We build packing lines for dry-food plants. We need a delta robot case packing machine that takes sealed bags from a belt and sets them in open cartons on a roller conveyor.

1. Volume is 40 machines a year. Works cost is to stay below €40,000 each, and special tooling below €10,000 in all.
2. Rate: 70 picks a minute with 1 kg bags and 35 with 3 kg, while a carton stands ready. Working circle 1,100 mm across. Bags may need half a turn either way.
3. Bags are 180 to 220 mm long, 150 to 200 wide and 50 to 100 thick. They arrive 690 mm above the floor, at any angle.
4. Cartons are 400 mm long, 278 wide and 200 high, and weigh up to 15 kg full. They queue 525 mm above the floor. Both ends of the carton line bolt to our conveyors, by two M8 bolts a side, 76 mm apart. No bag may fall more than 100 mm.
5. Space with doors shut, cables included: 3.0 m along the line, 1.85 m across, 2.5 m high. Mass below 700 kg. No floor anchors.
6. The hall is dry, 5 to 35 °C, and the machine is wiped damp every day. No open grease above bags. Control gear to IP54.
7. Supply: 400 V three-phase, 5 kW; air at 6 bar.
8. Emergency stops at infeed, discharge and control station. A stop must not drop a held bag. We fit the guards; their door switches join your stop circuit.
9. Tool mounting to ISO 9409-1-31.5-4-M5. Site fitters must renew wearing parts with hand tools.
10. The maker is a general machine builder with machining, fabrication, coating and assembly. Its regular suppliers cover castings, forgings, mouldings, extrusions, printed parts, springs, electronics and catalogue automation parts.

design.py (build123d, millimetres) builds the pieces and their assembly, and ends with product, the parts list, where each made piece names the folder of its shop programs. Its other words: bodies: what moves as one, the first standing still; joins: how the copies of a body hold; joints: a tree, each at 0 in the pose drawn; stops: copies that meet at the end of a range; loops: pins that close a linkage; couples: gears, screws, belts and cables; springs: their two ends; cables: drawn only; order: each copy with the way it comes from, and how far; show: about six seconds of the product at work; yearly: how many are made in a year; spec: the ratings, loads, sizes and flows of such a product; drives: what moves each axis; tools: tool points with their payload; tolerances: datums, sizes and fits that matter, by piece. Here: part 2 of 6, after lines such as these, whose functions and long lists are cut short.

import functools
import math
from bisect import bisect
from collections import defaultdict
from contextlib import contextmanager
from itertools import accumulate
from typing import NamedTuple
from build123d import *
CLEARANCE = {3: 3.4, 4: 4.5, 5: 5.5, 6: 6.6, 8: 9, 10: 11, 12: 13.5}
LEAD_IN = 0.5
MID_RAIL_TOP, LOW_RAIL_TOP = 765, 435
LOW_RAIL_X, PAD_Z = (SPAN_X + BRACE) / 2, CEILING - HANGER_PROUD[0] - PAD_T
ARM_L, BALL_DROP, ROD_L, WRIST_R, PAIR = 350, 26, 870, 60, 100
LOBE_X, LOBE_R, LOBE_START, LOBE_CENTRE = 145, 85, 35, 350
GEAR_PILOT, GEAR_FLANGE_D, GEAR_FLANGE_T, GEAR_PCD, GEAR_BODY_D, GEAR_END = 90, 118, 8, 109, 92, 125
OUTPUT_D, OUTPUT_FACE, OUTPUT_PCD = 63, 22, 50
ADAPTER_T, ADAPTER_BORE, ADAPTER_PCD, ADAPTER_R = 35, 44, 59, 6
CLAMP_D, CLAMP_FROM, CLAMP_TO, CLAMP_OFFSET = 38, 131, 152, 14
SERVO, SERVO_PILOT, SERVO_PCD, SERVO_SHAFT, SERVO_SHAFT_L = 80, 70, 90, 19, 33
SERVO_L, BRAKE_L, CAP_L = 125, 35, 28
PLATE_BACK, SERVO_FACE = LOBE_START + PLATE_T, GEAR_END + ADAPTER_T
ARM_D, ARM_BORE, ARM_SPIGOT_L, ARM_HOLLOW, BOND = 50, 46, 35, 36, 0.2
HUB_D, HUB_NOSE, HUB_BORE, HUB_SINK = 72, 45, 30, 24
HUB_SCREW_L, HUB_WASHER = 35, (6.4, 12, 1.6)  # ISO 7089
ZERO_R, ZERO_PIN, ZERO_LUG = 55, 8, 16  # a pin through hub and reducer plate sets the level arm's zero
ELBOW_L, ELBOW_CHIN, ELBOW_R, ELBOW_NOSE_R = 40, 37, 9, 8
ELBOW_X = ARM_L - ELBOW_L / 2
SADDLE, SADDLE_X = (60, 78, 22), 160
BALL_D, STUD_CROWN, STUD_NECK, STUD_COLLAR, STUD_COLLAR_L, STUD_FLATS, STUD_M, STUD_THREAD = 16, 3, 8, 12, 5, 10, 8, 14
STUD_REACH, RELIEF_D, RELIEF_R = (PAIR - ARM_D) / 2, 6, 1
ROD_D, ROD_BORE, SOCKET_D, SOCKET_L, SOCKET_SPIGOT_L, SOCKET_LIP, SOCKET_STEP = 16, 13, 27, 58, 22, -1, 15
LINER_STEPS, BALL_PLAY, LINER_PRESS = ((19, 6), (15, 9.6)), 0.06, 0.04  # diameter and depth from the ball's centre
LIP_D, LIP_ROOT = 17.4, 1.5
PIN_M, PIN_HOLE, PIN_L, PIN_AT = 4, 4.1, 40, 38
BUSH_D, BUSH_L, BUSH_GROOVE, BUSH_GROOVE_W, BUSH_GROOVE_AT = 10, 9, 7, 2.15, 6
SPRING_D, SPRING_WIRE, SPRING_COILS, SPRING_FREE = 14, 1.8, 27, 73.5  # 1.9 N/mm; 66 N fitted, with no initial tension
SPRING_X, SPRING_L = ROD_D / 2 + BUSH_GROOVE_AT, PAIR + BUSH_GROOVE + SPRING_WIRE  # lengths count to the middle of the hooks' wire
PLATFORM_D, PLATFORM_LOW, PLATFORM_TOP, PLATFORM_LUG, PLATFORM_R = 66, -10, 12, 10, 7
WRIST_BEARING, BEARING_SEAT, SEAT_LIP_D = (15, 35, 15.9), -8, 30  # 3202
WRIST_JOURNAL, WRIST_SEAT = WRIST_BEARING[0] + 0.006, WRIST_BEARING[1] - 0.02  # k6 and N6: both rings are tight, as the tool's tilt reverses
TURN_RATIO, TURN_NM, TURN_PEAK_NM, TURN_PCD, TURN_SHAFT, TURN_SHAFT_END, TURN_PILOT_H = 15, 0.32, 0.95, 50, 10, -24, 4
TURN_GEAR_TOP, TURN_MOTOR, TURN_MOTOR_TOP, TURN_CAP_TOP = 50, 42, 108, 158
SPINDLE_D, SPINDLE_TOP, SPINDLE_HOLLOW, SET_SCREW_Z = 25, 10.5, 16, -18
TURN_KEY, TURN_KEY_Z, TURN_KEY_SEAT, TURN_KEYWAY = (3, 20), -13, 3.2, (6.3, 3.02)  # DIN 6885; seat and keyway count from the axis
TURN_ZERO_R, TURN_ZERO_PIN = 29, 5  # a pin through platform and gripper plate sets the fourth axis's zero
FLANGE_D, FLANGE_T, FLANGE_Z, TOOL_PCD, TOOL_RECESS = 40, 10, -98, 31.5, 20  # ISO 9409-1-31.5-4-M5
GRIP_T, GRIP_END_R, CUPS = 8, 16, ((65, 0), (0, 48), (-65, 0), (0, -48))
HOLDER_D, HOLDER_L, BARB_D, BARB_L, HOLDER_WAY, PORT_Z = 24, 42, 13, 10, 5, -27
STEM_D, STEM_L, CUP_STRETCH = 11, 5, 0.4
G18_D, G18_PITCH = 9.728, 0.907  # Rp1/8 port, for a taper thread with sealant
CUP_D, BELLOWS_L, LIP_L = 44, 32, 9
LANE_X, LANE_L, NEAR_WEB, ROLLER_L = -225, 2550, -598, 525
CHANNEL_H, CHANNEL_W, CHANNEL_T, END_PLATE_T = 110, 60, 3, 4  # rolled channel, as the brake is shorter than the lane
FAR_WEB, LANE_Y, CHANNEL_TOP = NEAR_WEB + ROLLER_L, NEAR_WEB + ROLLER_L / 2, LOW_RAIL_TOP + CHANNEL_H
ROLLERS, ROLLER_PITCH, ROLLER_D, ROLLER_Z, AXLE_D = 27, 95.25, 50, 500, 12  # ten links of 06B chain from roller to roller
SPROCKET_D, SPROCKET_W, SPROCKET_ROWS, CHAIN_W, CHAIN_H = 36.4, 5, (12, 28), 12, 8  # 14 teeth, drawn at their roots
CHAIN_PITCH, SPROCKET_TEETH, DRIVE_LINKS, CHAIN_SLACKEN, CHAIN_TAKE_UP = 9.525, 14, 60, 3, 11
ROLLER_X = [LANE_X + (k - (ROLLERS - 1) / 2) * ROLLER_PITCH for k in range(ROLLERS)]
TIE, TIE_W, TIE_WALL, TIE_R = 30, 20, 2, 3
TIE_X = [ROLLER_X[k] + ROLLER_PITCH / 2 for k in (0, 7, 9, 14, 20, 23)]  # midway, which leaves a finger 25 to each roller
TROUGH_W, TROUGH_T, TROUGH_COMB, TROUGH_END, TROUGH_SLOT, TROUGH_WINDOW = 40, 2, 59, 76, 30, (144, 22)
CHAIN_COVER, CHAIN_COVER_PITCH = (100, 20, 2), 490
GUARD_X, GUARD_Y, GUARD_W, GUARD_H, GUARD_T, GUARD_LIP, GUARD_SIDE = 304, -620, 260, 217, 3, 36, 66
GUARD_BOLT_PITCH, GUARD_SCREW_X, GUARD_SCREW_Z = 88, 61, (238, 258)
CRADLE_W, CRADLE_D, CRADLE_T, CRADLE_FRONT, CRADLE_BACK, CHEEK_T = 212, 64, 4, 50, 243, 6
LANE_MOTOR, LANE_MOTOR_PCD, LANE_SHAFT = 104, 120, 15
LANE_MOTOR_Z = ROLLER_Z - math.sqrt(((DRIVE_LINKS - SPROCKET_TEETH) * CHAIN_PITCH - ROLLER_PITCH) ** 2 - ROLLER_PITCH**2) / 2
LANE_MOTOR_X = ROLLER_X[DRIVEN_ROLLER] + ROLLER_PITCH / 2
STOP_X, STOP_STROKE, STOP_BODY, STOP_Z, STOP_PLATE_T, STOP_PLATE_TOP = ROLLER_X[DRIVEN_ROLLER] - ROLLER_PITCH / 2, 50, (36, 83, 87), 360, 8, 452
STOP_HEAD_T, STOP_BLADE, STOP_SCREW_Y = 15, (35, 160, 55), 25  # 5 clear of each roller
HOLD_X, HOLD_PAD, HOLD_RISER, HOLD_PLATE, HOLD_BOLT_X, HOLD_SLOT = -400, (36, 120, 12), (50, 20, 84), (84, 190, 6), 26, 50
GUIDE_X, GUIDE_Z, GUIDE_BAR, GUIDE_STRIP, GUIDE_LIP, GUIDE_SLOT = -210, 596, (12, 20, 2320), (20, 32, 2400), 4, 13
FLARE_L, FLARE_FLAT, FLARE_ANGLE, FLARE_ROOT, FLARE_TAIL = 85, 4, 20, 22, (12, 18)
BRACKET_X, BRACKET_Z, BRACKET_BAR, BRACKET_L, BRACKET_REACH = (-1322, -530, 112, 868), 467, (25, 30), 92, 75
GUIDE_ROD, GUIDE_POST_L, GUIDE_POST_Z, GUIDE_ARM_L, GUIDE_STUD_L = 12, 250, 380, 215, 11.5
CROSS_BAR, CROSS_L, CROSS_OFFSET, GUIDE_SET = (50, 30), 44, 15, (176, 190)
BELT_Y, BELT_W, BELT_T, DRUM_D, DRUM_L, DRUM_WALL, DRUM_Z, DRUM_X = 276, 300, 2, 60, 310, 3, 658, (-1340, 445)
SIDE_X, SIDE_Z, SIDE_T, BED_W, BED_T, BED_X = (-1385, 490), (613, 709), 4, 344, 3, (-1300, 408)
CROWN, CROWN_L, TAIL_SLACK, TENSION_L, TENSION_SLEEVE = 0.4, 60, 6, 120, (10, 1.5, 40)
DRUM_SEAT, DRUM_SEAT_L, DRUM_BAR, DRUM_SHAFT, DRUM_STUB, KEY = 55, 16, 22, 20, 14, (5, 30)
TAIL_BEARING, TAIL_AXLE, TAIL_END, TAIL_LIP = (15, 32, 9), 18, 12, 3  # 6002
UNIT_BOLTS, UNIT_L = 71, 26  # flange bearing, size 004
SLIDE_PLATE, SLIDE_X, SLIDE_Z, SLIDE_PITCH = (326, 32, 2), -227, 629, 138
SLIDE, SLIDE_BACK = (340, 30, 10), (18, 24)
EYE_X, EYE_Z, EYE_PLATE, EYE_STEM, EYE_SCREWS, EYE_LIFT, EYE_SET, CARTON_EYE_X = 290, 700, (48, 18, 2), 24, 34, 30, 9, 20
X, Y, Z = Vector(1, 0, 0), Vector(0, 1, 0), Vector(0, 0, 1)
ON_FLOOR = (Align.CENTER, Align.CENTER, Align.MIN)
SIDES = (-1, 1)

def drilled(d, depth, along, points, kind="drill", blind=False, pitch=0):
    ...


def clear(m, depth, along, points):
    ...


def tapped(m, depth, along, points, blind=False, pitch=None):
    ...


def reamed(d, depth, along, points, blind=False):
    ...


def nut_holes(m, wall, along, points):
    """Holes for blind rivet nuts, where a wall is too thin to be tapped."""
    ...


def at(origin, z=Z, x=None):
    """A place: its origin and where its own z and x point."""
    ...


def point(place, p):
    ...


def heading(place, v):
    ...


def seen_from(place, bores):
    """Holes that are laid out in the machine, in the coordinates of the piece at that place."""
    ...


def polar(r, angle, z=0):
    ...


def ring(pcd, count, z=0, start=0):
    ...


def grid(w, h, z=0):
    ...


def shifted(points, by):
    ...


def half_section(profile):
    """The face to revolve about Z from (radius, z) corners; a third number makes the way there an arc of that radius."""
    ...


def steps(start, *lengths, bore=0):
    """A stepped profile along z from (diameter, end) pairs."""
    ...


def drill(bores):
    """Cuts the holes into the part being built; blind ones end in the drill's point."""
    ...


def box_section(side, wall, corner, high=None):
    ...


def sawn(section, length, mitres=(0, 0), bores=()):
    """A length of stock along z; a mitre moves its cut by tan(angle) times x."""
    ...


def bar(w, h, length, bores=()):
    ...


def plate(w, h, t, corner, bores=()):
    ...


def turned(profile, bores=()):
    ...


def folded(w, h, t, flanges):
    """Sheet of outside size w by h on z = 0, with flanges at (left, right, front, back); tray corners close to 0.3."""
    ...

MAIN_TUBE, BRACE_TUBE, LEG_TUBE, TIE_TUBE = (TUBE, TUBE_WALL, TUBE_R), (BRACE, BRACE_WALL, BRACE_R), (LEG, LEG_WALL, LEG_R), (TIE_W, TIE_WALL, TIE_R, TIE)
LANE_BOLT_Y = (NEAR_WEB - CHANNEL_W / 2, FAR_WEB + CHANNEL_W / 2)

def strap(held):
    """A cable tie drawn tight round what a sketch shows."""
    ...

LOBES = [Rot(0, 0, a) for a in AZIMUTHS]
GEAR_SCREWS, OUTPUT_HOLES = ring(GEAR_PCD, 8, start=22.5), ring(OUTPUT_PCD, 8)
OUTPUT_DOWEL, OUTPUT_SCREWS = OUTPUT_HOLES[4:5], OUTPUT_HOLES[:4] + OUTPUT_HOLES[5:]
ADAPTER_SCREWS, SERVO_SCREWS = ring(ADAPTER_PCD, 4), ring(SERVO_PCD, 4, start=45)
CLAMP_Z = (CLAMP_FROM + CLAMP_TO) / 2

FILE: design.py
GEAR_TAPS = tapped(5, 12, -Z, shifted(ADAPTER_SCREWS, Z * GEAR_END))
OUTPUT_TAPS = tapped(6, 13, Z, shifted(OUTPUT_SCREWS, Z * OUTPUT_FACE))
CLAMP_TAPS = tapped(5, 12, Y, [(CLAMP_OFFSET, 0.75, CLAMP_Z)])


def make_reducer_housing():
    with BuildPart() as housing:
        revolve(half_section(steps(LOBE_START - 2, (GEAR_PILOT - 0.02, PLATE_BACK), (GEAR_FLANGE_D, PLATE_BACK + GEAR_FLANGE_T), (GEAR_BODY_D, GEAR_END), (ADAPTER_BORE - 0.02, GEAR_END + 3))), Axis.Z)
        revolve(half_section(steps(LOBE_START - 2, (OUTPUT_D + 0.06, 49.95), (72, 69.05), (50, 104.95), (30.06, 112.05), (24.06, GEAR_END + 3))), Axis.Z, mode=Mode.SUBTRACT)
        drill(GEAR_TAPS + clear(5, GEAR_FLANGE_T, Z, shifted(GEAR_SCREWS, Z * PLATE_BACK)))
    return housing.part


def make_reducer_output():
    return turned(steps(OUTPUT_FACE, (OUTPUT_D - 0.02, 50), (71.9, 69)), OUTPUT_TAPS + drilled(6, 8, Z, shifted(OUTPUT_DOWEL, Z * OUTPUT_FACE)) + drilled(31.5, 8, Z, [Z * OUTPUT_FACE]) + drilled(14.4, 15, -Z, [Z * 69]))


def make_reducer_input():
    """Sun shaft and first stage, with the slit clamp hub."""
    with BuildPart() as hub:
        revolve(half_section(steps(55, (14, 69.2), (49, 104.9), (30, 112), (24, CLAMP_FROM), (CLAMP_D, CLAMP_TO))), Axis.Z)
        with Locations((0, 0, CLAMP_FROM)):
            Box(CLAMP_D, 1.5, CLAMP_TO - CLAMP_FROM, align=(Align.MIN, Align.CENTER, Align.MIN), mode=Mode.SUBTRACT)
        drill(CLAMP_TAPS + clear(5, 8, -Y, [(CLAMP_OFFSET, 0, CLAMP_Z)]) + drilled(9, 14, -Y, [(CLAMP_OFFSET, -6, CLAMP_Z)]) + drilled(SERVO_SHAFT, CLAMP_TO - GEAR_END, -Z, [Z * CLAMP_TO]))
    return hub.part


ADAPTER_SINK, ADAPTER_RECESS = 16, 4
ADAPTER_BORES = tapped(6, 16, -Z, shifted(SERVO_SCREWS, Z * ADAPTER_T), blind=True) + clear(5, ADAPTER_T, -Z, shifted(ADAPTER_SCREWS, Z * ADAPTER_T))
ADAPTER_SINKS = drilled(9.5, ADAPTER_SINK, -Z, shifted(ADAPTER_SCREWS, Z * ADAPTER_T))
ADAPTER_SIDE_BORES = tapped(12, SERVO / 2 - 6, Y, [(CLAMP_OFFSET, -SERVO / 2, CLAMP_Z - GEAR_END)])


def make_motor_adapter():
    with BuildPart() as adapter:
        with BuildSketch():
            RectangleRounded(SERVO, SERVO, ADAPTER_R)
        extrude(amount=ADAPTER_T)
        revolve(half_section(steps(0, (ADAPTER_BORE, ADAPTER_T - ADAPTER_RECESS), (SERVO_PILOT, ADAPTER_T))), Axis.Z, mode=Mode.SUBTRACT)
        chamfer(adapter.faces().sort_by(Axis.Z)[-1].inner_wires()[0].edges(), LEAD_IN)
        drill(ADAPTER_BORES + ADAPTER_SINKS + ADAPTER_SIDE_BORES)
    return adapter.part


def motor_section(side, relief):
    """A servo's square body, with its corners relieved for the flange screws."""
    with BuildSketch() as section:
        RectangleRounded(side, side, 3)
        with Locations(*grid(side, side)):
            RectangleRounded(2 * relief, 2 * relief, relief / 2, mode=Mode.SUBTRACT)
    return section.sketch


POWER_SOCKET, ENCODER_SOCKET = Vector(-SERVO / 2 - 12, 10, SERVO_L - 30), Vector(-SERVO / 2 - 10, -14, SERVO_L + BRAKE_L + 3)


def make_servo_housing():
    with BuildPart() as housing:
        with BuildSketch():
            RectangleRounded(SERVO, SERVO, ADAPTER_R)
        extrude(amount=10)
        extrude(motor_section(SERVO, 14.5), SERVO_L)
        Cylinder(SERVO_PILOT / 2 - 0.01, 3, align=(Align.CENTER, Align.CENTER, Align.MAX))
        with Locations(POWER_SOCKET):
            Box(24, 24, 26, align=ON_FLOOR)
        revolve(half_section(steps(-3, (21, 2), (47, 16), (66, 110), (35, 121), (22, SERVO_L))), Axis.Z, mode=Mode.SUBTRACT)
        drill(clear(6, 10, Z, SERVO_SCREWS))
    return housing.part


def make_servo_stator():
    """Lamination stack between its two winding heads."""
    return turned(steps(19, (60, 29), (66, 97), (60, 107), bore=45))


def make_servo_rotor():
    return turned(steps(-SERVO_SHAFT_L, (SERVO_SHAFT, -3), (20, 16), (26, 29), (44, 97), (20, 110), (15, 130), (56, 134), (15, 156), (9, 178)))


def make_servo_front_bearing():
    return turned(steps(2, (47, 16), bore=20.04))  # 6204


def make_servo_rear_bearing():
    return turned(steps(110.05, (35, 121), bore=15.04))  # 6202


def make_servo_brake():
    with BuildPart() as brake:
        extrude(motor_section(SERVO, 14.5).moved(Pos(0, 0, SERVO_L)), BRAKE_L)
        revolve(half_section(steps(SERVO_L, (17, 129.8), (58, 134.2), (17, SERVO_L + BRAKE_L))), Axis.Z, mode=Mode.SUBTRACT)
    return brake.part


def make_servo_encoder():
    return turned(steps(SERVO_L + BRAKE_L, (52, SERVO_L + BRAKE_L + 3), (46, SERVO_L + BRAKE_L + 20), bore=9.2))


def make_servo_cap():
    with BuildPart() as cap:
        extrude(motor_section(SERVO, 14.5).moved(Pos(0, 0, SERVO_L + BRAKE_L)), CAP_L)
        with Locations(ENCODER_SOCKET):
            Box(20, 20, 22, align=ON_FLOOR)
        drill(drilled(64, CAP_L - 3, Z, [Z * (SERVO_L + BRAKE_L)]))
    return cap.part


# ---------------------------------------------------------------- arms, rods and platform

HUB_BORES = clear(6, ARM_D, Z, shifted(OUTPUT_SCREWS, -Z * ARM_D / 2))
HUB_SINKS = drilled(HUB_WASHER[1] + 1, HUB_SINK, Z, shifted(OUTPUT_SCREWS, -Z * ARM_D / 2))
HUB_DOWEL = reamed(6, 10, -Z, shifted(OUTPUT_DOWEL, Z * OUTPUT_FACE), blind=True)
HUB_ZERO = reamed(ZERO_PIN, ARM_D, -Z, [(-ZERO_R, 0, ARM_D / 2)])
SPIGOT_D = ARM_BORE - BOND


def hub_outline(nose=HUB_NOSE):
    with BuildSketch() as outline:
        Circle(HUB_D / 2)
        Rectangle(nose, ARM_D, align=(Align.MIN, Align.CENTER))
        SlotCenterPoint(-X * ZERO_R / 2, -X * ZERO_R, ZERO_LUG)
        fillet([v for v in outline.vertices() if abs(Vector(v).length - HUB_D / 2) < 0.01 and abs(v.Y) > 1], 12)
    return outline.sketch


def make_arm_hub():
    with BuildPart() as hub:
        extrude(hub_outline(), ARM_D / 2, both=True)
        with Locations(at(X * HUB_NOSE, X)):
            Cylinder(SPIGOT_D / 2, ARM_SPIGOT_L, align=ON_FLOOR)
        chamfer(hub.faces().sort_by(Axis.X)[-1].edges(), 2 * LEAD_IN)
        # Recess on the reducer's output, and lightening bores
        revolve(half_section(steps(-ARM_D / 2, (HUB_BORE, OUTPUT_FACE), (OUTPUT_D, ARM_D / 2))), Axis.Z, mode=Mode.SUBTRACT)
        drill(HUB_BORES + HUB_SINKS + HUB_DOWEL + HUB_ZERO + drilled(ARM_HOLLOW, ARM_SPIGOT_L + 5, -X, [X * (HUB_NOSE + ARM_SPIGOT_L)]))
    return hub.part


def make_arm_tube():
    return turned(steps(0, (ARM_D, ELBOW_X - HUB_NOSE), bore=ARM_BORE))


ELBOW_BORES = [b for s in SIDES for b in tapped(STUD_M, STUD_THREAD + 2, -X * s, [(s * ARM_D / 2, -BALL_DROP, ELBOW_L / 2)], blind=True)]
ELBOW_HOLLOW = ARM_SPIGOT_L + ELBOW_L / 2


def elbow_outline():
    with BuildSketch() as outline:
        Circle(ARM_D / 2)
        Rectangle(ARM_D, ELBOW_CHIN, align=(Align.CENTER, Align.MAX))
        fillet(outline.vertices().group_by(Axis.Y)[0], ELBOW_R / 2)
    return outline.sketch


def make_elbow():
    with BuildPart() as elbow:
        extrude(elbow_outline(), ELBOW_L)
        fillet(elbow.faces().sort_by(Axis.Z)[-1].edges(), ELBOW_NOSE_R / 2)
        Cylinder(SPIGOT_D / 2, ARM_SPIGOT_L, align=(Align.CENTER, Align.CENTER, Align.MAX))
        chamfer(elbow.faces().sort_by(Axis.Z)[0].edges(), 2 * LEAD_IN)
        drill(ELBOW_BORES + drilled(ARM_HOLLOW, ELBOW_HOLLOW, Z, [-Z * ARM_SPIGOT_L]))
    return elbow.part


SADDLE_SCREW = Vector(-9, -ARM_D / 2 - 6, SADDLE[2] / 2)
SADDLE_NUT = at(SADDLE_SCREW + X * 18, X)


def make_hose_saddle():
    """A slit collar on the arm, with an eye for hoses and cable."""
    w, h, t = SADDLE
    with BuildPart() as saddle:
        with BuildSketch():
            with Locations((0, 2)):
                RectangleRounded(w, h, 12)
            Circle(ARM_D / 2, mode=Mode.SUBTRACT)
            Rectangle(2, h, align=(Align.CENTER, Align.MAX), mode=Mode.SUBTRACT)
            with Locations((0, ARM_D / 2 + 8)):
                SlotOverall(24, 10, mode=Mode.SUBTRACT)
        extrude(amount=t)
        with BuildSketch(Plane(SADDLE_NUT)):
            RegularPolygon(3.7, 6, major_radius=False)
        extrude(amount=w, mode=Mode.SUBTRACT)
        drill(clear(4, w, X, [SADDLE_SCREW]) + drilled(9, w, -X, [SADDLE_SCREW]))
    return saddle.part


NECK_Z, CROWN_Z = -math.sqrt(BALL_D**2 - STUD_NECK**2) / 2, math.sqrt(BALL_D**2 - STUD_CROWN**2) / 2
STUD_END, COLLAR_Z = -STUD_REACH - STUD_THREAD, STUD_COLLAR_L - STUD_REACH
RELIEF_Z = -STUD_REACH - RELIEF_R
RELIEF = [(STUD_M / 2, -STUD_REACH), (RELIEF_D / 2, RELIEF_Z, -RELIEF_R), (STUD_M / 2, RELIEF_Z - RELIEF_R, -RELIEF_R)]
STUD_PROFILE = [(0, CROWN_Z), (STUD_CROWN / 2, CROWN_Z), (BALL_D / 2, 0, BALL_D / 2), (STUD_NECK / 2, NECK_Z, BALL_D / 2), (STUD_NECK / 2, COLLAR_Z + 4), (STUD_COLLAR / 2, COLLAR_Z), (STUD_COLLAR / 2, -STUD_REACH), *RELIEF, (STUD_M / 2, STUD_END + 1), (STUD_M / 2 - 1, STUD_END), (0, STUD_END)]


def make_ball_stud():
    """Tough in neck and thread, and hard at the ball only; it is tightened to 13 N m."""
    with BuildPart() as stud:
        revolve(half_section(STUD_PROFILE), Axis.Z)
        with Locations(*[(s * (STUD_FLATS + STUD_COLLAR) / 2, 0, -STUD_REACH) for s in SIDES]):
            Box(STUD_COLLAR, STUD_COLLAR, STUD_COLLAR_L + 4, align=ON_FLOOR, mode=Mode.SUBTRACT)
    return stud.part


SOCKET_NECK, SOCKET_END, ROD_SPIGOT = math.sqrt(SOCKET_D**2 - ROD_D**2) / 2, SOCKET_L + SOCKET_SPIGOT_L, ROD_BORE - BOND / 2
SOCKET_PROFILE = [(0, -SOCKET_D / 2), (SOCKET_D / 2, 0, -SOCKET_D / 2), (ROD_D / 2, SOCKET_NECK, -SOCKET_D / 2), (ROD_D / 2, SOCKET_L), (ROD_SPIGOT / 2, SOCKET_L), (ROD_SPIGOT / 2, SOCKET_END - 1), (ROD_SPIGOT / 2 - 1, SOCKET_END), (0, SOCKET_END)]
PIN_BORE = drilled(PIN_HOLE, ROD_D, X, [(-ROD_D / 2, 0, PIN_AT)])
EJECTOR_BORE = tapped(5, SOCKET_D / 2 - LINER_STEPS[1][1], Y, [Y * LINER_STEPS[1][1]])


def make_socket():
    """Half a ball's seat on a shank; an M5 screw from behind pushes a worn liner out."""
    with BuildPart() as socket:
        revolve(half_section(SOCKET_PROFILE), Axis.Z)
        with Locations((0, SOCKET_LIP, SOCKET_STEP)):
            Box(2 * SOCKET_D, SOCKET_D, 2 * SOCKET_D, align=(Align.CENTER, Align.MAX, Align.MAX), mode=Mode.SUBTRACT)
        for d, depth in LINER_STEPS:
            drill(drilled(d, depth - SOCKET_LIP, Y, [Y * SOCKET_LIP]))
        drill(PIN_BORE + EJECTOR_BORE)
    return socket.part


CUP_R = (BALL_D + BALL_PLAY) / 2
(LINER_D, LINER_STEP), (LINER_BACK_D, LINER_BACK) = LINER_STEPS
LINER_CUP = [(2, math.sqrt(CUP_R**2 - 4)), (CUP_R, 0, CUP_R), (math.sqrt(CUP_R**2 - SOCKET_LIP**2), SOCKET_LIP, CUP_R)]
LINER_LIP = [(LIP_D / 2, SOCKET_LIP), (LIP_D / 2, LIP_ROOT), ((LINER_D + LINER_PRESS) / 2, LIP_ROOT)]
LINER_SEAT = [((LINER_D + LINER_PRESS) / 2, LINER_STEP - 0.3), (LINER_D / 2 - 0.3, LINER_STEP), (LINER_BACK_D / 2 - 0.05, LINER_STEP), (LINER_BACK_D / 2 - 0.05, LINER_BACK)]


def make_liner():
    """Its thin lip stands free of the socket, so that it snaps over the ball with about 20 N; the springs hold the joint in work."""
    return turned([*LINER_CUP, *LINER_LIP, *LINER_SEAT, (2, LINER_BACK)])


def make_rod_tube():
    return turned(steps(0, (ROD_D, ROD_L - 2 * SOCKET_L), bore=ROD_BORE))


def make_arm_tie():
    with BuildSketch() as held:
        Circle(ARM_D / 2)
        with Locations((0, ARM_D / 2)):
            RectangleRounded(ROD_D + 2, 25, 4)
    return strap(held.sketch)


def make_rod_tie():
    with BuildSketch() as held:
        Circle(ROD_D / 2)
        with Locations((0, ROD_D / 2)):
            RectangleRounded(ROD_D + 2, ROD_D + 2, 5)
    return strap(held.sketch)


BUSH_PROFILE = steps(0, (BUSH_D, BUSH_GROOVE_AT - BUSH_GROOVE_W / 2), (BUSH_GROOVE, BUSH_GROOVE_AT + BUSH_GROOVE_W / 2), (BUSH_D, BUSH_L), bore=PIN_HOLE)


def make_spring_bush():
    return turned(BUSH_PROFILE)


def make_rod_spring():
    """Each hook slips over a bush's flange into its groove. Drawn as the envelope of its fitted length"""
    hook, eye = SPRING_D - SPRING_WIRE, SPRING_D - 2 * SPRING_WIRE
    with BuildPart() as spring:
        revolve(half_section(steps(hook, (SPRING_D, SPRING_L - hook), bore=eye)), Axis.Z)
        with BuildSketch(Plane.XZ):
            with Locations((0, SPRING_L / 2)):
                RectangleRounded(hook, SPRING_L, eye / 2 - 1)
            with Locations((0, hook / 2), (0, SPRING_L - hook / 2)):
                Circle(eye / 2, mode=Mode.SUBTRACT)
            with Locations((0, SPRING_L / 2)):
                Rectangle(eye, SPRING_L - 2 * (hook + SPRING_WIRE), mode=Mode.SUBTRACT)
        extrude(amount=SPRING_WIRE / 2, both=True)
    return spring.part


TURN_SCREWS = ring(TURN_PCD, 4, start=45)
PLATFORM_BORES = tapped(3, 8, -Z, shifted(TURN_SCREWS, Z * PLATFORM_TOP), blind=True)
PLATFORM_ZERO = reamed(TURN_ZERO_PIN, PLATFORM_TOP - PLATFORM_LOW, -Z, [(-TURN_ZERO_R, 0, PLATFORM_TOP)])
PLATFORM_STUD_BORES = [b for lobe in LOBES for s in SIDES for b in tapped(STUD_M, STUD_THREAD + 2, heading(lobe, -Y * s), [point(lobe, (WRIST_R, s * ARM_D / 2, 0))], blind=True)]
POCKET_X, POCKET = 43, (16, 36)


def platform_outline():
    with BuildSketch(Plane.XY.offset(PLATFORM_LOW)) as outline:
        Circle(PLATFORM_D / 2)
        with Locations(*LOBES):
            Rectangle(WRIST_R + PLATFORM_LUG, ARM_D, align=(Align.MIN, Align.CENTER))
        fillet([v for v in outline.vertices() if Vector(v).length < PLATFORM_D], PLATFORM_R)
        fillet([v for v in outline.vertices() if Vector(v).length > PLATFORM_D], 3)
        with Locations(*[lobe * Pos(POCKET_X, 0) for lobe in LOBES]):
            RectangleRounded(*POCKET, 5, mode=Mode.SUBTRACT)
    return outline.sketch


def make_platform():
    with BuildPart() as platform:
        extrude(platform_outline(), PLATFORM_TOP - PLATFORM_LOW)
        revolve(half_section([*steps(PLATFORM_LOW, (SEAT_LIP_D, BEARING_SEAT), (WRIST_SEAT, BEARING_TOP - LEAD_IN), (WRIST_BEARING[1], PLATFORM_TOP - LEAD_IN))[:-1], (WRIST_BEARING[1] / 2 + LEAD_IN, PLATFORM_TOP), (0, PLATFORM_TOP)]), Axis.Z, mode=Mode.SUBTRACT)
        drill(PLATFORM_BORES + PLATFORM_STUD_BORES + PLATFORM_ZERO)
    return platform.part


def make_bearing_ring(bore, outside, width, inner):
    """One ring of a ball bearing; the balls are drawn with the outer ring"""
    split_d = bore + (outside - bore) * 0.32
    return turned(steps(0, (split_d, width), bore=bore) if inner else steps(0, (outside, width), bore=split_d + 0.04))


BEARING_TOP = BEARING_SEAT + WRIST_BEARING[2]
CLIP_GROOVE, CLIP_W = 14.3, 1.1  # DIN 471 for a 15 shaft
SPINDLE_OUTSIDE = [(WRIST_JOURNAL / 2 - LEAD_IN, SPINDLE_TOP), (WRIST_JOURNAL / 2, SPINDLE_TOP - LEAD_IN), (WRIST_JOURNAL / 2, BEARING_SEAT), (9.5, BEARING_SEAT), (9.5, PLATFORM_LOW - 1), (SPINDLE_D / 2 - 1, PLATFORM_LOW - 1), (SPINDLE_D / 2, PLATFORM_LOW - 2), (SPINDLE_D / 2, FLANGE_Z + FLANGE_T + 2), (SPINDLE_D / 2 + 2, FLANGE_Z + FLANGE_T, -2), (FLANGE_D / 2 - 1, FLANGE_Z + FLANGE_T), (FLANGE_D / 2, FLANGE_Z + FLANGE_T - 1), (FLANGE_D / 2, FLANGE_Z)]
SPINDLE_HOLLOW_L, RECESS_L = 64, 4
TOOL_SCREWS, TOOL_DOWEL = ring(TOOL_PCD, 4, start=45), [polar(TOOL_PCD / 2, 90)]
FLANGE_BORES = tapped(5, FLANGE_T + 2, Z, shifted(TOOL_SCREWS, Z * FLANGE_Z)) + reamed(5, FLANGE_T + 2, Z, shifted(TOOL_DOWEL, Z * FLANGE_Z))
SET_SCREW_BORE = tapped(5, (SPINDLE_D - TURN_SHAFT) / 2 + 1, -X, [(SPINDLE_D / 2, 0, SET_SCREW_Z)])


def make_spindle():
    with BuildPart() as spindle:
        revolve(half_section([(TURN_SHAFT / 2, SPINDLE_TOP), *SPINDLE_OUTSIDE, (TURN_SHAFT / 2, FLANGE_Z)]), Axis.Z)
        revolve(half_section(steps(BEARING_TOP, (SPINDLE_D, BEARING_TOP + CLIP_W), bore=CLIP_GROOVE)), Axis.Z, mode=Mode.SUBTRACT)
        drill(drilled(SPINDLE_HOLLOW, SPINDLE_HOLLOW_L, Z, [Z * FLANGE_Z], blind=True) + drilled(TOOL_RECESS, RECESS_L, Z, [Z * FLANGE_Z]))
        with Locations((0, 0, FLANGE_Z + SPINDLE_HOLLOW_L)):
            Box(*TURN_KEYWAY, SPINDLE_TOP - FLANGE_Z - SPINDLE_HOLLOW_L, align=(Align.MIN, Align.CENTER, Align.MIN), mode=Mode.SUBTRACT)
        drill(FLANGE_BORES + SET_SCREW_BORE)
    return spindle.part


def make_circlip():
    with BuildPart() as clip:
        with BuildSketch():
            Circle(9.3)
            Circle(CLIP_GROOVE / 2, mode=Mode.SUBTRACT)
            Rectangle(3, 12, align=(Align.CENTER, Align.MIN), mode=Mode.SUBTRACT)
        extrude(amount=1)
    return clip.part


def make_turn_gear():
    """Planetary head of the fourth motor; its pilot enters the bearing's seat, and keeps the outer ring in."""
    with BuildPart() as gear:
        with BuildSketch(Plane.XY.offset(PLATFORM_TOP)):
            RectangleRounded(TURN_MOTOR, TURN_MOTOR, 2)
        extrude(amount=6)
        revolve(half_section(steps(PLATFORM_TOP - TURN_PILOT_H, (WRIST_BEARING[1] - 0.02, PLATFORM_TOP), (TURN_MOTOR - 1, TURN_GEAR_TOP))), Axis.Z)
        revolve(half_section(steps(BEARING_TOP, (28, PLATFORM_TOP), (TURN_SHAFT + 0.04, 19.95), (30.06, 32.05), (28, 44.05), (8.06, TURN_GEAR_TOP))), Axis.Z, mode=Mode.SUBTRACT)
        drill(clear(3, 6, Z, shifted(TURN_SCREWS, Z * PLATFORM_TOP)))
    return gear.part


def turn_key_outline(over=0):
    with BuildSketch(at((TURN_KEY_SEAT, 0, TURN_KEY_Z), X, Z)) as outline:
        SlotOverall(TURN_KEY[1], TURN_KEY[0] + over)
    return outline.sketch


def make_turn_shaft():
    with BuildPart() as shaft:
        revolve(half_section(steps(TURN_SHAFT_END, (TURN_SHAFT - 0.02, 20), (30, 32))), Axis.Z)
        extrude(turn_key_outline(-0.02), TURN_KEY[0], mode=Mode.SUBTRACT)
    return shaft.part


def make_turn_key():
    """Carries the fourth axis's torque; the set screw only takes up its play."""
    with BuildPart() as key:
        extrude(turn_key_outline(), TURN_KEY[0])
    return key.part

def make_turn_motor():
    with BuildPart() as motor:
        extrude(motor_section(TURN_MOTOR, 7).moved(Pos(0, 0, TURN_GEAR_TOP)), TURN_MOTOR_TOP - TURN_GEAR_TOP)
        revolve(half_section(steps(TURN_GEAR_TOP, (8.06, 59.95), (21, 100.05), (8.06, TURN_MOTOR_TOP))), Axis.Z, mode=Mode.SUBTRACT)
    return motor.part


def make_turn_rotor():
    return turned(steps(32.3, (26, 44), (8, 60), (20, 100), (8, TURN_MOTOR_TOP + 12)))


TURN_SOCKET_BLOCK, TURN_LEADS = (22, 11, 18), (6, 5)  # flat, as the rear rods lean over it at full reach
TURN_SOCKET = Vector(0, (TURN_MOTOR + TURN_SOCKET_BLOCK[1]) / 2, TURN_MOTOR_TOP + 4)
TURN_SOCKETS = [TURN_SOCKET + X * s * 5 for s in SIDES]  # encoder and motor, entered from below


def make_turn_encoder():
    with BuildPart() as cap:
        extrude(motor_section(TURN_MOTOR, 7).moved(Pos(0, 0, TURN_MOTOR_TOP)), TURN_CAP_TOP - TURN_MOTOR_TOP)
        chamfer(cap.faces().sort_by(Axis.Z)[-1].edges(), 2)
        with Locations(TURN_SOCKET):
            Box(*TURN_SOCKET_BLOCK, align=ON_FLOOR)
        drill(drilled(9, 14, Z, [Z * TURN_MOTOR_TOP]))
    return cap.part


def make_motor_tie():
    """Two of these hold both leads to the fourth motor's side, and keep their loop's pull off the plugs"""
    side, corner = TURN_MOTOR / 2, TURN_MOTOR / 2 - 7
    half = [(corner, -side), (side, -corner), (side, corner), (corner, side), (sum(TURN_LEADS) / 2 - 1, side + TURN_LEADS[0])]
    with BuildSketch() as held:
        Polygon(*half, *[(-x, y) for x, y in half[::-1]], align=None)
    return strap(held.sketch)


GRIP_BORES = reamed(5, GRIP_T, Z, TOOL_DOWEL) + reamed(TURN_ZERO_PIN, GRIP_T, Z, [-X * TURN_ZERO_R]) + clear(5, GRIP_T, Z, TOOL_SCREWS) + clear(6, GRIP_T, Z, CUPS)


def make_gripper_plate():
    with BuildPart() as grip:
        with BuildSketch() as outline:
            SlotCenterToCenter(2 * CUPS[0][0], 2 * GRIP_END_R)
            SlotCenterToCenter(2 * CUPS[1][1], 2 * GRIP_END_R, rotation=90)
            fillet([v for v in outline.vertices() if Vector(v).length < 2 * GRIP_END_R], 24)
        extrude(amount=GRIP_T)
        drill(GRIP_BORES)
    return grip.part


HOLDER_END = -HOLDER_L - BARB_L
HOLDER_PROFILE = [(0, HOLDER_END), (STEM_D / 2 - 1, HOLDER_END), (BARB_D / 2, -HOLDER_L - STEM_L - 1), (BARB_D / 2, -HOLDER_L - STEM_L), (STEM_D / 2, -HOLDER_L - STEM_L), (STEM_D / 2, -HOLDER_L), (HOLDER_D / 2 - 3, -HOLDER_L), (HOLDER_D / 2, 3 - HOLDER_L), (HOLDER_D / 2, 0), (0, 0)]
HOLDER_AIRWAY = drilled(HOLDER_WAY, PORT_Z + 2 - HOLDER_END, Z, [Z * HOLDER_END], blind=True)
HOLDER_BORES = tapped(6, 12, -Z, [(0, 0, 0)], blind=True) + tapped(G18_D, 8, -X, [(HOLDER_D / 2, 0, PORT_Z)], blind=True, pitch=G18_PITCH)


def make_cup_holder():
    return turned(HOLDER_PROFILE, HOLDER_AIRWAY + HOLDER_BORES)


FITTING_REACH, FITTING_RISE = 13, 18


def make_elbow_fitting():
    with BuildPart() as fitting:
        revolve(half_section(steps(-6, (G18_D, 0), (13, FITTING_REACH + 7))), Axis.Z)
        with Locations(at(Z * FITTING_REACH, Y)):
            Cylinder(6.2, FITTING_RISE, align=ON_FLOOR)
        drill(drilled(5, FITTING_REACH + 8, Z, [Z * -6]) + drilled(8, FITTING_RISE, Y, [Z * FITTING_REACH]))
    return fitting.part


def make_cup_bellows():
    """Its neck is stretched over the holder's barb, and seals on the stem behind it."""
    neck = (STEM_D - CUP_STRETCH) / 2
    folds = [(18 if k % 2 else 13, -BARB_L - k * (BELLOWS_L - BARB_L) / 5) for k in range(6)]
    return turned([(neck, 0), (15, 0), (17, -5), *folds, *[(r - 2, z) for r, z in folds[::-1]], (BARB_D / 2 + 1, -BARB_L), (BARB_D / 2 + 1, -STEM_L), (neck, -STEM_L)])


def make_cup_lip():
    """The soft lip that sits against the end of the bellows and is renewed by itself."""
    return turned([(14, 0), (19, 0), (CUP_D / 2 - 1, -4), (CUP_D / 2, -LIP_L), (CUP_D / 2 - 1.5, -LIP_L), (14, -3)])


# ---------------------------------------------------------------- carton conveyor

LANE_ENDS = (LANE_X - LANE_L / 2, LANE_X + LANE_L / 2)
CHANNEL_MID = LOW_RAIL_TOP + CHANNEL_H / 2
NEAR_AT, FAR_AT = at((LANE_ENDS[0], NEAR_WEB, CHANNEL_MID), X, Z), at((LANE_ENDS[0], FAR_WEB, CHANNEL_MID), X, -Z)
COVER_BOLTS = [Vector(LANE_X + (k - 2.5) * CHAIN_COVER_PITCH, NEAR_WEB - CHANNEL_W / 2, CHANNEL_TOP) for k in range(6)]
GUARD_BOLTS = [Vector(GUARD_X + k * GUARD_BOLT_PITCH, GUARD_Y - 20, LOW_RAIL_TOP) for k in (-1, 0, 1)]
BRACKET_SCREW_Z = 8
CARTON_EYE_AT = at((CARTON_EYE_X, FAR_WEB, CHANNEL_TOP - 10), -Y)


def channel_bores(web, out, bolt_y):
    axles = clear(8, CHANNEL_T, out, [(x, web, ROLLER_Z) for x in ROLLER_X])
    brackets = clear(6, CHANNEL_T, out, [(x, web, BRACKET_Z + s * BRACKET_SCREW_Z) for x in BRACKET_X for s in SIDES])
    return axles + brackets + clear(8, CHANNEL_T, Z, [(s * LOW_RAIL_X, bolt_y, LOW_RAIL_TOP) for s in SIDES])


EYE_HOLES = [Vector(s * EYE_SCREWS / 2, 0, 0) for s in SIDES]
NEAR_BORES = seen_from(NEAR_AT, channel_bores(NEAR_WEB, -Y, LANE_BOLT_Y[0]) + nut_holes(5, CHANNEL_T, -Z, COVER_BOLTS) + clear(8, CHANNEL_T, Z, GUARD_BOLTS))
HOLD_BOLTS = [Vector(HOLD_X + s * HOLD_BOLT_X, LANE_BOLT_Y[1], CHANNEL_TOP) for s in SIDES]
FAR_BORES = seen_from(FAR_AT, channel_bores(FAR_WEB, Y, LANE_BOLT_Y[1]) + clear(8, CHANNEL_T, -Z, HOLD_BOLTS) + nut_holes(4, CHANNEL_T, Y, [point(CARTON_EYE_AT, p) for p in EYE_HOLES]))


def channel_section():
    with BuildSketch() as section:
        Rectangle(CHANNEL_H, CHANNEL_W, align=(Align.CENTER, Align.MIN))
        with Locations((0, CHANNEL_T)):
            Rectangle(CHANNEL_H - 2 * CHANNEL_T, CHANNEL_W, align=(Align.CENTER, Align.MIN), mode=Mode.SUBTRACT)
    return section.sketch


def make_near_channel():
    return sawn(channel_section(), LANE_L, bores=NEAR_BORES)


def make_far_channel():
    return sawn(channel_section(), LANE_L, bores=FAR_BORES)


def make_channel_end():
    """Closes a channel, and bolts the lane to the next conveyor."""
    return plate(CHANNEL_W - CHANNEL_T, CHANNEL_H - 2 * CHANNEL_T, END_PLATE_T, 1, clear(8, END_PLATE_T, Z, [(0, s * 38, 0) for s in SIDES]))


TIE_BORES = nut_holes(5, TIE_WALL, Y, [(0, -TIE / 2, TROUGH_W / 2)])


def make_lane_tie():
    return sawn(box_section(*TIE_TUBE), ROLLER_L, bores=TIE_BORES)


CHAIN_COVER_AT = at((LANE_ENDS[0], NEAR_WEB - CHANNEL_W + CHAIN_COVER[0], CHANNEL_TOP + CHAIN_COVER[2]), X, -Y)
CHAIN_COVER_BORES = seen_from(CHAIN_COVER_AT, clear(5, CHAIN_COVER[2], Z, COVER_BOLTS))


def make_chain_cover():
    w, h, t = CHAIN_COVER
    with BuildSketch() as section:
        Rectangle(w, t, align=Align.MIN)
        Rectangle(t, h, align=Align.MIN)
    return sawn(section.sketch, LANE_L, bores=CHAIN_COVER_BORES)


TIE_TOP = LOW_RAIL_TOP + 2 + TIE
TROUGHS = ("Entry trough", "Middle trough", "Drive trough")
TROUGH_JOINTS = (LANE_ENDS[0], *[ROLLER_X[k * ROLLERS // 3] - ROLLER_PITCH / 2 for k in (1, 2)], LANE_ENDS[1])
TROUGH_AT = [Pos((a + b) / 2, NEAR_WEB + TROUGH_W / 2, TIE_TOP) for a, b in zip(TROUGH_JOINTS, TROUGH_JOINTS[1:])]


def trough(k):
    """Closes the chains in from below and from the lane; the rollers' hubs drop into its comb"""
    (start, end), middle = TROUGH_JOINTS[k:k + 2], TROUGH_AT[k].position
    with BuildPart() as piece:
        add(folded(end - start - 1, TROUGH_W, TROUGH_T, (TROUGH_END * (k == 0), TROUGH_END * (k == 2), 0, TROUGH_COMB)))
        with BuildSketch(Plane.XZ):
            with Locations(*[(x - middle.X, ROLLER_Z - TIE_TOP + TROUGH_COMB / 2) for x in ROLLER_X if start < x < end]):
                SlotCenterToCenter(TROUGH_COMB, TROUGH_SLOT, rotation=90)
        extrude(amount=-TROUGH_W, mode=Mode.SUBTRACT)
        drill(clear(5, TROUGH_T, Z, [(x - middle.X, 0, 0) for x in TIE_X if start < x < end]))
        if start < LANE_MOTOR_X < end:
            with Locations((LANE_MOTOR_X - middle.X, -TROUGH_W / 2, 0)):
                Box(*TROUGH_WINDOW, TROUGH_T, align=(Align.CENTER, Align.MIN, Align.MIN), mode=Mode.SUBTRACT)
    return piece.part


def make_entry_trough():
    return trough(0)


def make_middle_trough():
    return trough(1)


def make_drive_trough():
    return trough(2)


AXLE_TAPS = tapped(8, 18, Z, [(0, 0, 0)]) + tapped(8, 18, -Z, [Z * ROLLER_L])
ROLLER_FROM, ROLLER_TO = 46, ROLLER_L - 4


def make_roller_axle():
    return turned(steps(0, (AXLE_D, ROLLER_FROM + 3), (AXLE_D + 3, ROLLER_TO - 3), (AXLE_D, ROLLER_L)), AXLE_TAPS)


def make_roller():
    """Tube with a bearing in each end and a double sprocket."""
    hub = 26
    rows = [step for z in SPROCKET_ROWS for step in ((hub, z - SPROCKET_W / 2), (SPROCKET_D, z + SPROCKET_W / 2))]
    with BuildPart() as roller:
        revolve(half_section(steps(4, *rows, (hub, ROLLER_FROM), (ROLLER_D, ROLLER_TO), bore=AXLE_D + 0.1)), Axis.Z)
        revolve(half_section(steps(ROLLER_FROM + 2.9, (ROLLER_D - 3, ROLLER_TO - 2.9))), Axis.Z, mode=Mode.SUBTRACT)
    return roller.part


def chain(centres):
    """A closed roller chain round sprockets of one size, drawn as its envelope"""
    with BuildPart() as loop:
        with BuildSketch():
            for d, mode in ((SPROCKET_D + 2 * CHAIN_H, Mode.ADD), (SPROCKET_D, Mode.SUBTRACT)):
                if len(centres) == 2:
                    SlotCenterToCenter(ROLLER_PITCH, d, mode=mode)
                else:
                    add(Face(Wire.make_polygon(centres).offset_2d(d / 2)), mode=mode)
        extrude(amount=CHAIN_W / 2, both=True)
    return loop.part


def make_roller_chain():
    return chain([(s * ROLLER_PITCH / 2, 0) for s in SIDES])


def make_drive_chain():
    return chain([(0, LANE_MOTOR_Z - ROLLER_Z), (ROLLER_PITCH / 2, 0), (-ROLLER_PITCH / 2, 0)])


GUARD_AT = at((GUARD_X, GUARD_Y, LOW_RAIL_TOP - GUARD_H / 2), Y)
GUARD_SCREWS = [Vector(GUARD_X + s * GUARD_SCREW_X, GUARD_Y, z) for s in SIDES for z in GUARD_SCREW_Z]
CRADLE_AT = at((GUARD_X, GUARD_Y + GUARD_T + CRADLE_D / 2, LOW_RAIL_TOP - GUARD_H + 2))
LANE_MOTOR_AT = at((LANE_MOTOR_X, GUARD_Y + GUARD_T + CRADLE_D, LANE_MOTOR_Z), Y)
LANE_MOTOR_SCREWS = ring(LANE_MOTOR_PCD, 4, start=45)
CRADLE_BORES = seen_from(CRADLE_AT, nut_holes(6, CRADLE_T, Y, shifted(GUARD_SCREWS, Y * GUARD_T)))
GUARD_BORES = seen_from(GUARD_AT, clear(8, GUARD_T, -Z, GUARD_BOLTS))


def make_drive_guard():
    """A cover only: with it off, the sprocket, its chain and the motor's screws lie open."""
    with BuildPart() as guard:
        add(folded(GUARD_W, GUARD_H, GUARD_T, (GUARD_SIDE, GUARD_SIDE, -GUARD_LIP, 0)))
        drill(GUARD_BORES + seen_from(GUARD_AT, clear(6, GUARD_T, Y, GUARD_SCREWS)))
    return guard.part


def make_motor_cradle():
    """Carries the lane's gearmotor, which slides down its slots to take up 3 per cent of the chain"""
    slots = [(LANE_MOTOR_AT.position, 42), *[(point(LANE_MOTOR_AT, p), CLEARANCE[8]) for p in LANE_MOTOR_SCREWS]]
    with BuildPart() as cradle:
        add(folded(CRADLE_W, CRADLE_D, CRADLE_T, (0, 0, CRADLE_FRONT, CRADLE_BACK)))
        with BuildSketch(Plane.XZ.offset(-CRADLE_D / 2)):
            for p, d in slots:
                middle = point(CRADLE_AT.inverse(), p - Z * (CHAIN_TAKE_UP - CHAIN_SLACKEN) / 2)
                with Locations((middle.X, middle.Z)):
                    SlotCenterToCenter(CHAIN_TAKE_UP + CHAIN_SLACKEN, d, rotation=90)
        extrude(amount=CRADLE_T, mode=Mode.SUBTRACT)
        drill(CRADLE_BORES)
    return cradle.part


def make_cradle_cheek():
    """Hangs the cradle from the near channel's flange and web"""
    web, flange = NEAR_WEB - CRADLE_AT.position.Y, LOW_RAIL_TOP - CRADLE_AT.position.Z
    with BuildPart() as cheek:
        with BuildSketch():
            Polygon((-CRADLE_D / 2, 0), (CRADLE_D / 2, 0), (CRADLE_D / 2, CRADLE_BACK), (web, CRADLE_BACK), (web, flange), (-CRADLE_D / 2, flange), align=None)
        extrude(amount=CHEEK_T)
    return cheek.part


LANE_MOTOR_TAPS = tapped(8, 16, Z, LANE_MOTOR_SCREWS)
LANE_SPROCKET_Z = NEAR_WEB + SPROCKET_ROWS[0] - LANE_MOTOR_AT.position.Y
SPROCKET_TAP = tapped(5, 6, -Y, [(0, 15.5, LANE_SPROCKET_Z + 14)])


def make_lane_gearmotor():
    with BuildPart() as motor:
        with BuildSketch():
            RectangleRounded(LANE_MOTOR, LANE_MOTOR, 8)
        extrude(amount=85)
        revolve(half_section(steps(-3, (41.8, 0), (LANE_MOTOR - 4, 205), (LANE_MOTOR - 20, 215))), Axis.Z)
        revolve(half_section(steps(-3, (LANE_SHAFT + 0.06, 19.95), (40.06, 40.05))), Axis.Z, mode=Mode.SUBTRACT)
        drill(LANE_MOTOR_TAPS)
    return motor.part


def make_lane_motor_shaft():
    with BuildPart() as shaft:
        revolve(half_section(steps(LANE_SPROCKET_Z - 5, (LANE_SHAFT, 20), (40, 40))), Axis.Z)
        with Locations((0, 0, LANE_SPROCKET_Z - 5)):
            Box(KEY[0], LANE_SHAFT / 2 + 2, 25, align=(Align.CENTER, Align.MIN, Align.MIN))
    return shaft.part


def make_drive_sprocket():
    with BuildPart() as sprocket:
        revolve(half_section(steps(LANE_SPROCKET_Z - SPROCKET_W / 2, (SPROCKET_D, LANE_SPROCKET_Z + SPROCKET_W / 2), (31, LANE_SPROCKET_Z + 20), bore=LANE_SHAFT + 0.02)), Axis.Z)
        Box(KEY[0] + 0.02, LANE_SHAFT / 2 + 2.2, 4 * LANE_MOTOR, align=(Align.CENTER, Align.MIN, Align.CENTER), mode=Mode.SUBTRACT)
        drill(SPROCKET_TAP)
    return sprocket.part


# Carton stop, which rises between two rollers
STOP_AT = at((STOP_X, LANE_Y, STOP_Z))
STOP_TAPS = tapped(6, 14, X, [(-STOP_BODY[0] / 2, s * 14, z) for s in SIDES for z in (20, 64)])
STOP_HEAD_TOP = STOP_BODY[2] + STOP_HEAD_T
STOP_HEAD_TAPS = tapped(6, STOP_HEAD_T, -Z, [(0, s * STOP_SCREW_Y / 2, STOP_HEAD_TOP) for s in SIDES])
STOP_PLATE_AT = at((STOP_X - STOP_BODY[0] / 2 - STOP_PLATE_T, LANE_Y, STOP_Z), X, Y)
BLADE_BORES = clear(6, STOP_BLADE[2], -X, [(STOP_BLADE[2] / 2, 0, STOP_BLADE[1] / 2 + s * STOP_SCREW_Y / 2) for s in SIDES])


def make_stop_plate():
    low, top = TIE_TOP - TIE - STOP_Z, STOP_PLATE_TOP - STOP_Z
    with BuildPart() as tie:
        with BuildSketch():
            half = [(ROLLER_L / 2, top), (ROLLER_L / 2, low), (ROLLER_L / 2 - 50, low), (STOP_BODY[1] / 2, 0)]
            Polygon(*[(-x, y) for x, y in half], *half[::-1], align=None)
        extrude(amount=STOP_PLATE_T)
        drill(clear(6, STOP_PLATE_T, Z, [(b.at.Y, b.at.Z, 0) for b in STOP_TAPS]))
    return tie.part


def make_stop_cylinder():
    guides = drilled(12.06, STOP_BODY[2], Z, [(0, s * 27, 0) for s in SIDES])
    with BuildPart() as cylinder:
        Box(*STOP_BODY, align=ON_FLOOR)
        revolve(half_section(steps(7.95, (20.06, 18.05 + STOP_STROKE), (10.06, STOP_BODY[2]))), Axis.Z, mode=Mode.SUBTRACT)
        drill(STOP_TAPS + guides)
    return cylinder.part


def make_stop_piston():
    with BuildPart() as piston:
        revolve(half_section(steps(8, (20, 18), (10, STOP_BODY[2] + 1))), Axis.Z)
        with Locations(*[(0, s * 27, 0) for s in SIDES]):
            Cylinder(6, STOP_BODY[2] + 1, align=ON_FLOOR)
        with Locations((0, 0, STOP_BODY[2] + 1)):
            Box(30, STOP_BODY[1] - 2, STOP_HEAD_T - 1, align=ON_FLOOR)
        drill(STOP_HEAD_TAPS)
    return piston.part


def make_stop_blade():
    return bar(STOP_BLADE[2], STOP_BLADE[0], STOP_BLADE[1], BLADE_BORES)


# Hold-back clamp: a second such cylinder pins the next carton to the near guide while the full one leaves
HOLD_PLATE_Z, HOLD_FACE = CHANNEL_TOP + HOLD_RISER[1], FAR_WEB + CHANNEL_T + BRACKET_REACH - GUIDE_SET[1] - GUIDE_STRIP[0] + GUIDE_LIP + 2
HOLD_AT = at((HOLD_X, HOLD_FACE + HOLD_PAD[2] + STOP_HEAD_TOP, HOLD_PLATE_Z - STOP_BODY[0] / 2), -Y, -Z)
HOLD_PLATE_AT = Pos(HOLD_X, HOLD_AT.position.Y - STOP_BODY[2] + HOLD_PLATE[1] / 2 + 8, HOLD_PLATE_Z)
HOLD_RISER_BORES = clear(8, HOLD_RISER[1], Y, [(0, -HOLD_RISER[1] / 2, HOLD_RISER[2] / 2 + s * HOLD_BOLT_X) for s in SIDES])
HOLD_PAD_SCREWS, HOLD_PAD_SINK, HOLD_PAD_R = [Y * s * STOP_SCREW_Y / 2 for s in SIDES], 4, 6


def make_clamp_riser():
    return bar(*HOLD_RISER, HOLD_RISER_BORES)


def make_clamp_plate():
    """Its slots follow the far guide in for narrower cartons."""
    with BuildPart() as carrier:
        add(plate(*HOLD_PLATE, 6, seen_from(HOLD_PLATE_AT, clear(6, HOLD_PLATE[2], Z, [point(HOLD_AT, b.at) for b in STOP_TAPS]))))
        with BuildSketch():
            with Locations(*[point(HOLD_PLATE_AT.inverse(), (p.X, p.Y + HOLD_SLOT / 2, HOLD_PLATE_Z)) for p in HOLD_BOLTS]):
                SlotCenterToCenter(HOLD_SLOT, CLEARANCE[8], rotation=90)
        extrude(amount=HOLD_PLATE[2], mode=Mode.SUBTRACT)
    return carrier.part


HOLD_PAD_BORES = clear(6, HOLD_PAD[2], -Z, shifted(HOLD_PAD_SCREWS, Z * HOLD_PAD[2]))
HOLD_PAD_SINKS = drilled(11, HOLD_PAD_SINK, -Z, shifted(HOLD_PAD_SCREWS, Z * HOLD_PAD[2]))


def make_clamp_pad():
    return plate(*HOLD_PAD, HOLD_PAD_R, HOLD_PAD_BORES + HOLD_PAD_SINKS)


# Carton guides
BRACKET_BORES = tapped(6, 12, Z, [(0, s * BRACKET_SCREW_Z, 0) for s in SIDES], blind=True) + drilled(GUIDE_ROD + 0.1, BRACKET_BAR[1], Y, [(0, -BRACKET_BAR[1] / 2, BRACKET_REACH)]) + tapped(6, (BRACKET_BAR[0] - GUIDE_ROD) / 2 + 1, X, [(-BRACKET_BAR[0] / 2, 0, BRACKET_REACH)])
CROSS_ARM, CROSS_POST = 16, (CROSS_BAR[0] - BRACKET_BAR[0]) / 2
CROSS_BORES = drilled(GUIDE_ROD + 0.1, CROSS_BAR[0], X, [(-CROSS_BAR[0] / 2, 0, CROSS_ARM)]) + drilled(GUIDE_ROD + 0.1, CROSS_BAR[1], Y, [(-CROSS_POST, -CROSS_BAR[1] / 2, CROSS_ARM + CROSS_OFFSET)])
CROSS_BORES += tapped(6, CROSS_ARM - GUIDE_ROD / 2 + 1, Z, [(0, 0, 0)]) + tapped(6, (BRACKET_BAR[0] - GUIDE_ROD) / 2 + 1, X, [(-CROSS_BAR[0] / 2, 0, CROSS_ARM + CROSS_OFFSET)])
GUIDE_SCREW_X, TONGUE_GAP = (0,), 4  # the strip is fast at its middle only, and grows or shrinks along the bar with warmth
GUIDE_BAR_BORES = tapped(8, GUIDE_BAR[0], X, [(-GUIDE_BAR[0] / 2, 0, x + CROSS_OFFSET - GUIDE_X + GUIDE_BAR[2] / 2) for x in BRACKET_X]) + tapped(4, GUIDE_BAR[1], -Y, [(0, GUIDE_BAR[1] / 2, x + GUIDE_BAR[2] / 2) for x in GUIDE_SCREW_X])
STRIP_WALL = (GUIDE_STRIP[1] - GUIDE_BAR[1]) / 2
TONGUE_L = (GUIDE_STRIP[2] - GUIDE_BAR[2]) / 2
GUIDE_END_X = [s * (GUIDE_STRIP[2] - TONGUE_L) / 2 for s in SIDES]
STRIP_BORES = [b for s in SIDES for b in clear(4, STRIP_WALL, -Y * s, [(0, s * GUIDE_STRIP[1] / 2, x + GUIDE_STRIP[2] / 2) for x in (*GUIDE_SCREW_X, *GUIDE_END_X)])]
GUIDE_ARM_PROFILE = [(0, -GUIDE_STUD_L), (3, -GUIDE_STUD_L), (4, 1 - GUIDE_STUD_L), (4, -2.5), (3, -2.5), (3, 0), (GUIDE_ROD / 2, 0), (GUIDE_ROD / 2, GUIDE_ARM_L - 1), (GUIDE_ROD / 2 - 1, GUIDE_ARM_L), (0, GUIDE_ARM_L)]


def make_guide_bracket():
    return bar(*BRACKET_BAR, BRACKET_L, BRACKET_BORES)


def make_cross_clamp():
    """Its star knob holds the arm, in a bore four diameters long; a set screw keeps it on the post."""
    return bar(*CROSS_BAR, CROSS_L, CROSS_BORES)


def make_guide_post():
    return turned(steps(0, (GUIDE_ROD, GUIDE_POST_L)))


def make_guide_arm():
    return turned(GUIDE_ARM_PROFILE)


def make_guide_bar():
    return bar(*GUIDE_BAR, GUIDE_BAR_BORES)


def strip_outline():
    """A C that slides over the guide bar, open toward -x."""
    back, face = -GUIDE_BAR[0] / 2 - GUIDE_LIP, GUIDE_STRIP[0] - GUIDE_BAR[0] / 2 - GUIDE_LIP
    w, h, top = GUIDE_BAR[0] / 2 + 0.1, GUIDE_BAR[1] / 2, GUIDE_STRIP[1] / 2
    half = [(face, top - 3), (face - 3, top), (back + 2, top), (back, top - 2), (back, GUIDE_SLOT / 2), (-w, GUIDE_SLOT / 2), (-w, h), (w, h)]
    return [*half, *[(x, -y) for x, y in half[::-1]]]


def make_guide_strip():
    with BuildSketch() as section:
        Polygon(*strip_outline(), align=None)
    return sawn(section.sketch, GUIDE_STRIP[2], bores=STRIP_BORES)


def make_guide_end():
    """Plugs into the strip, flush with its face, and flares away from the lane to lead a carton in."""
    face, high = GUIDE_STRIP[0] - GUIDE_BAR[0] / 2 - GUIDE_LIP, GUIDE_STRIP[1] / 2
    tail, low, slope = FLARE_TAIL[0], FLARE_TAIL[1] / 2, math.tan(math.radians(FLARE_ANGLE))
    nose, back = face - (FLARE_L - FLARE_FLAT) * slope, face - GUIDE_STRIP[0]
    with BuildPart() as end:
        with BuildSketch(Plane.XZ) as plan:
            Polygon((face, 0), (face, FLARE_FLAT), (nose, FLARE_L), (nose - tail, FLARE_L), (back, FLARE_L - (back - nose + tail) / slope), (back, 0), align=None)
            fillet(plan.vertices().group_by(Axis.Y)[-1], tail / 3)
        extrude(amount=high, both=True)
        with BuildSketch(Plane.YZ):
            half = [(high, 0), (high, FLARE_ROOT / 2), (low, FLARE_ROOT), (low, FLARE_L)]
            Polygon(*half, *[(-y, z) for y, z in half[::-1]], align=None)
        extrude(amount=FLARE_L, both=True, mode=Mode.INTERSECT)
        Box(GUIDE_BAR[0], GUIDE_BAR[1], TONGUE_L - TONGUE_GAP, align=(Align.CENTER, Align.CENTER, Align.MAX))
        drill(clear(4, GUIDE_BAR[1], Y, [(0, -GUIDE_BAR[1] / 2, -TONGUE_L / 2)]))
    return end.part


KNOB_STUD = 16


def make_star_knob():
    with BuildPart() as knob:
        revolve(half_section(steps(0, (6, KNOB_STUD), (14, KNOB_STUD + 10))), Axis.Z)
        with BuildSketch(Plane.XY.offset(KNOB_STUD + 10)):
            Circle(18)
            with PolarLocations(20, 5):
                Circle(7, mode=Mode.SUBTRACT)
        extrude(amount=11)
    return knob.part


# ---------------------------------------------------------------- product belt

SIDE_AT = at((0, BELT_Y - BED_W / 2, 0), -Y)
SLIDE_LOW = DRUM_Z - DRUM_D / 2 - BELT_T - SLIDE[2]
SLIDE_SCREW_X = [SLIDE_X + k * SLIDE_PITCH for k in (-1, 0, 1)]
UNIT_HOLES = [Vector(0, s * UNIT_BOLTS / 2, 0) for s in SIDES]
SIDE_BORES = nut_holes(4, SIDE_T, Z, shifted(EYE_HOLES, Vector(EYE_X, EYE_Z)))


def make_belt_side():
    """Drawn at the machine's x and height. Each drum drops into a slot from its end."""
    with BuildPart() as side:
        with BuildSketch():
            with Locations((SIDE_X[0], SIDE_Z[0])):
                RectangleRounded(SIDE_X[1] - SIDE_X[0], SIDE_Z[1] - SIDE_Z[0], 4, align=Align.MIN)
            SlotCenterPoint((SIDE_X[0], DRUM_Z), (DRUM_X[0], DRUM_Z), DRUM_SHAFT + 4, mode=Mode.SUBTRACT)
            SlotCenterPoint((SIDE_X[1], DRUM_Z), (DRUM_X[1] - TAIL_SLACK, DRUM_Z), TAIL_END + 0.2, mode=Mode.SUBTRACT)
        extrude(amount=SIDE_T)
        drill(SIDE_BORES + clear(8, SIDE_T, Z, shifted(UNIT_HOLES, Vector(DRUM_X[0], DRUM_Z))) + clear(5, SIDE_T, Z, [(x, SLIDE_Z, 0) for x in SLIDE_SCREW_X]))
    return side.part


def make_bed_beam():
    return sawn(box_section(*LEG_TUBE), BED_W)


def make_belt_bed():
    return plate(BED_X[1] - BED_X[0], BED_W - 8, BED_T, 3)
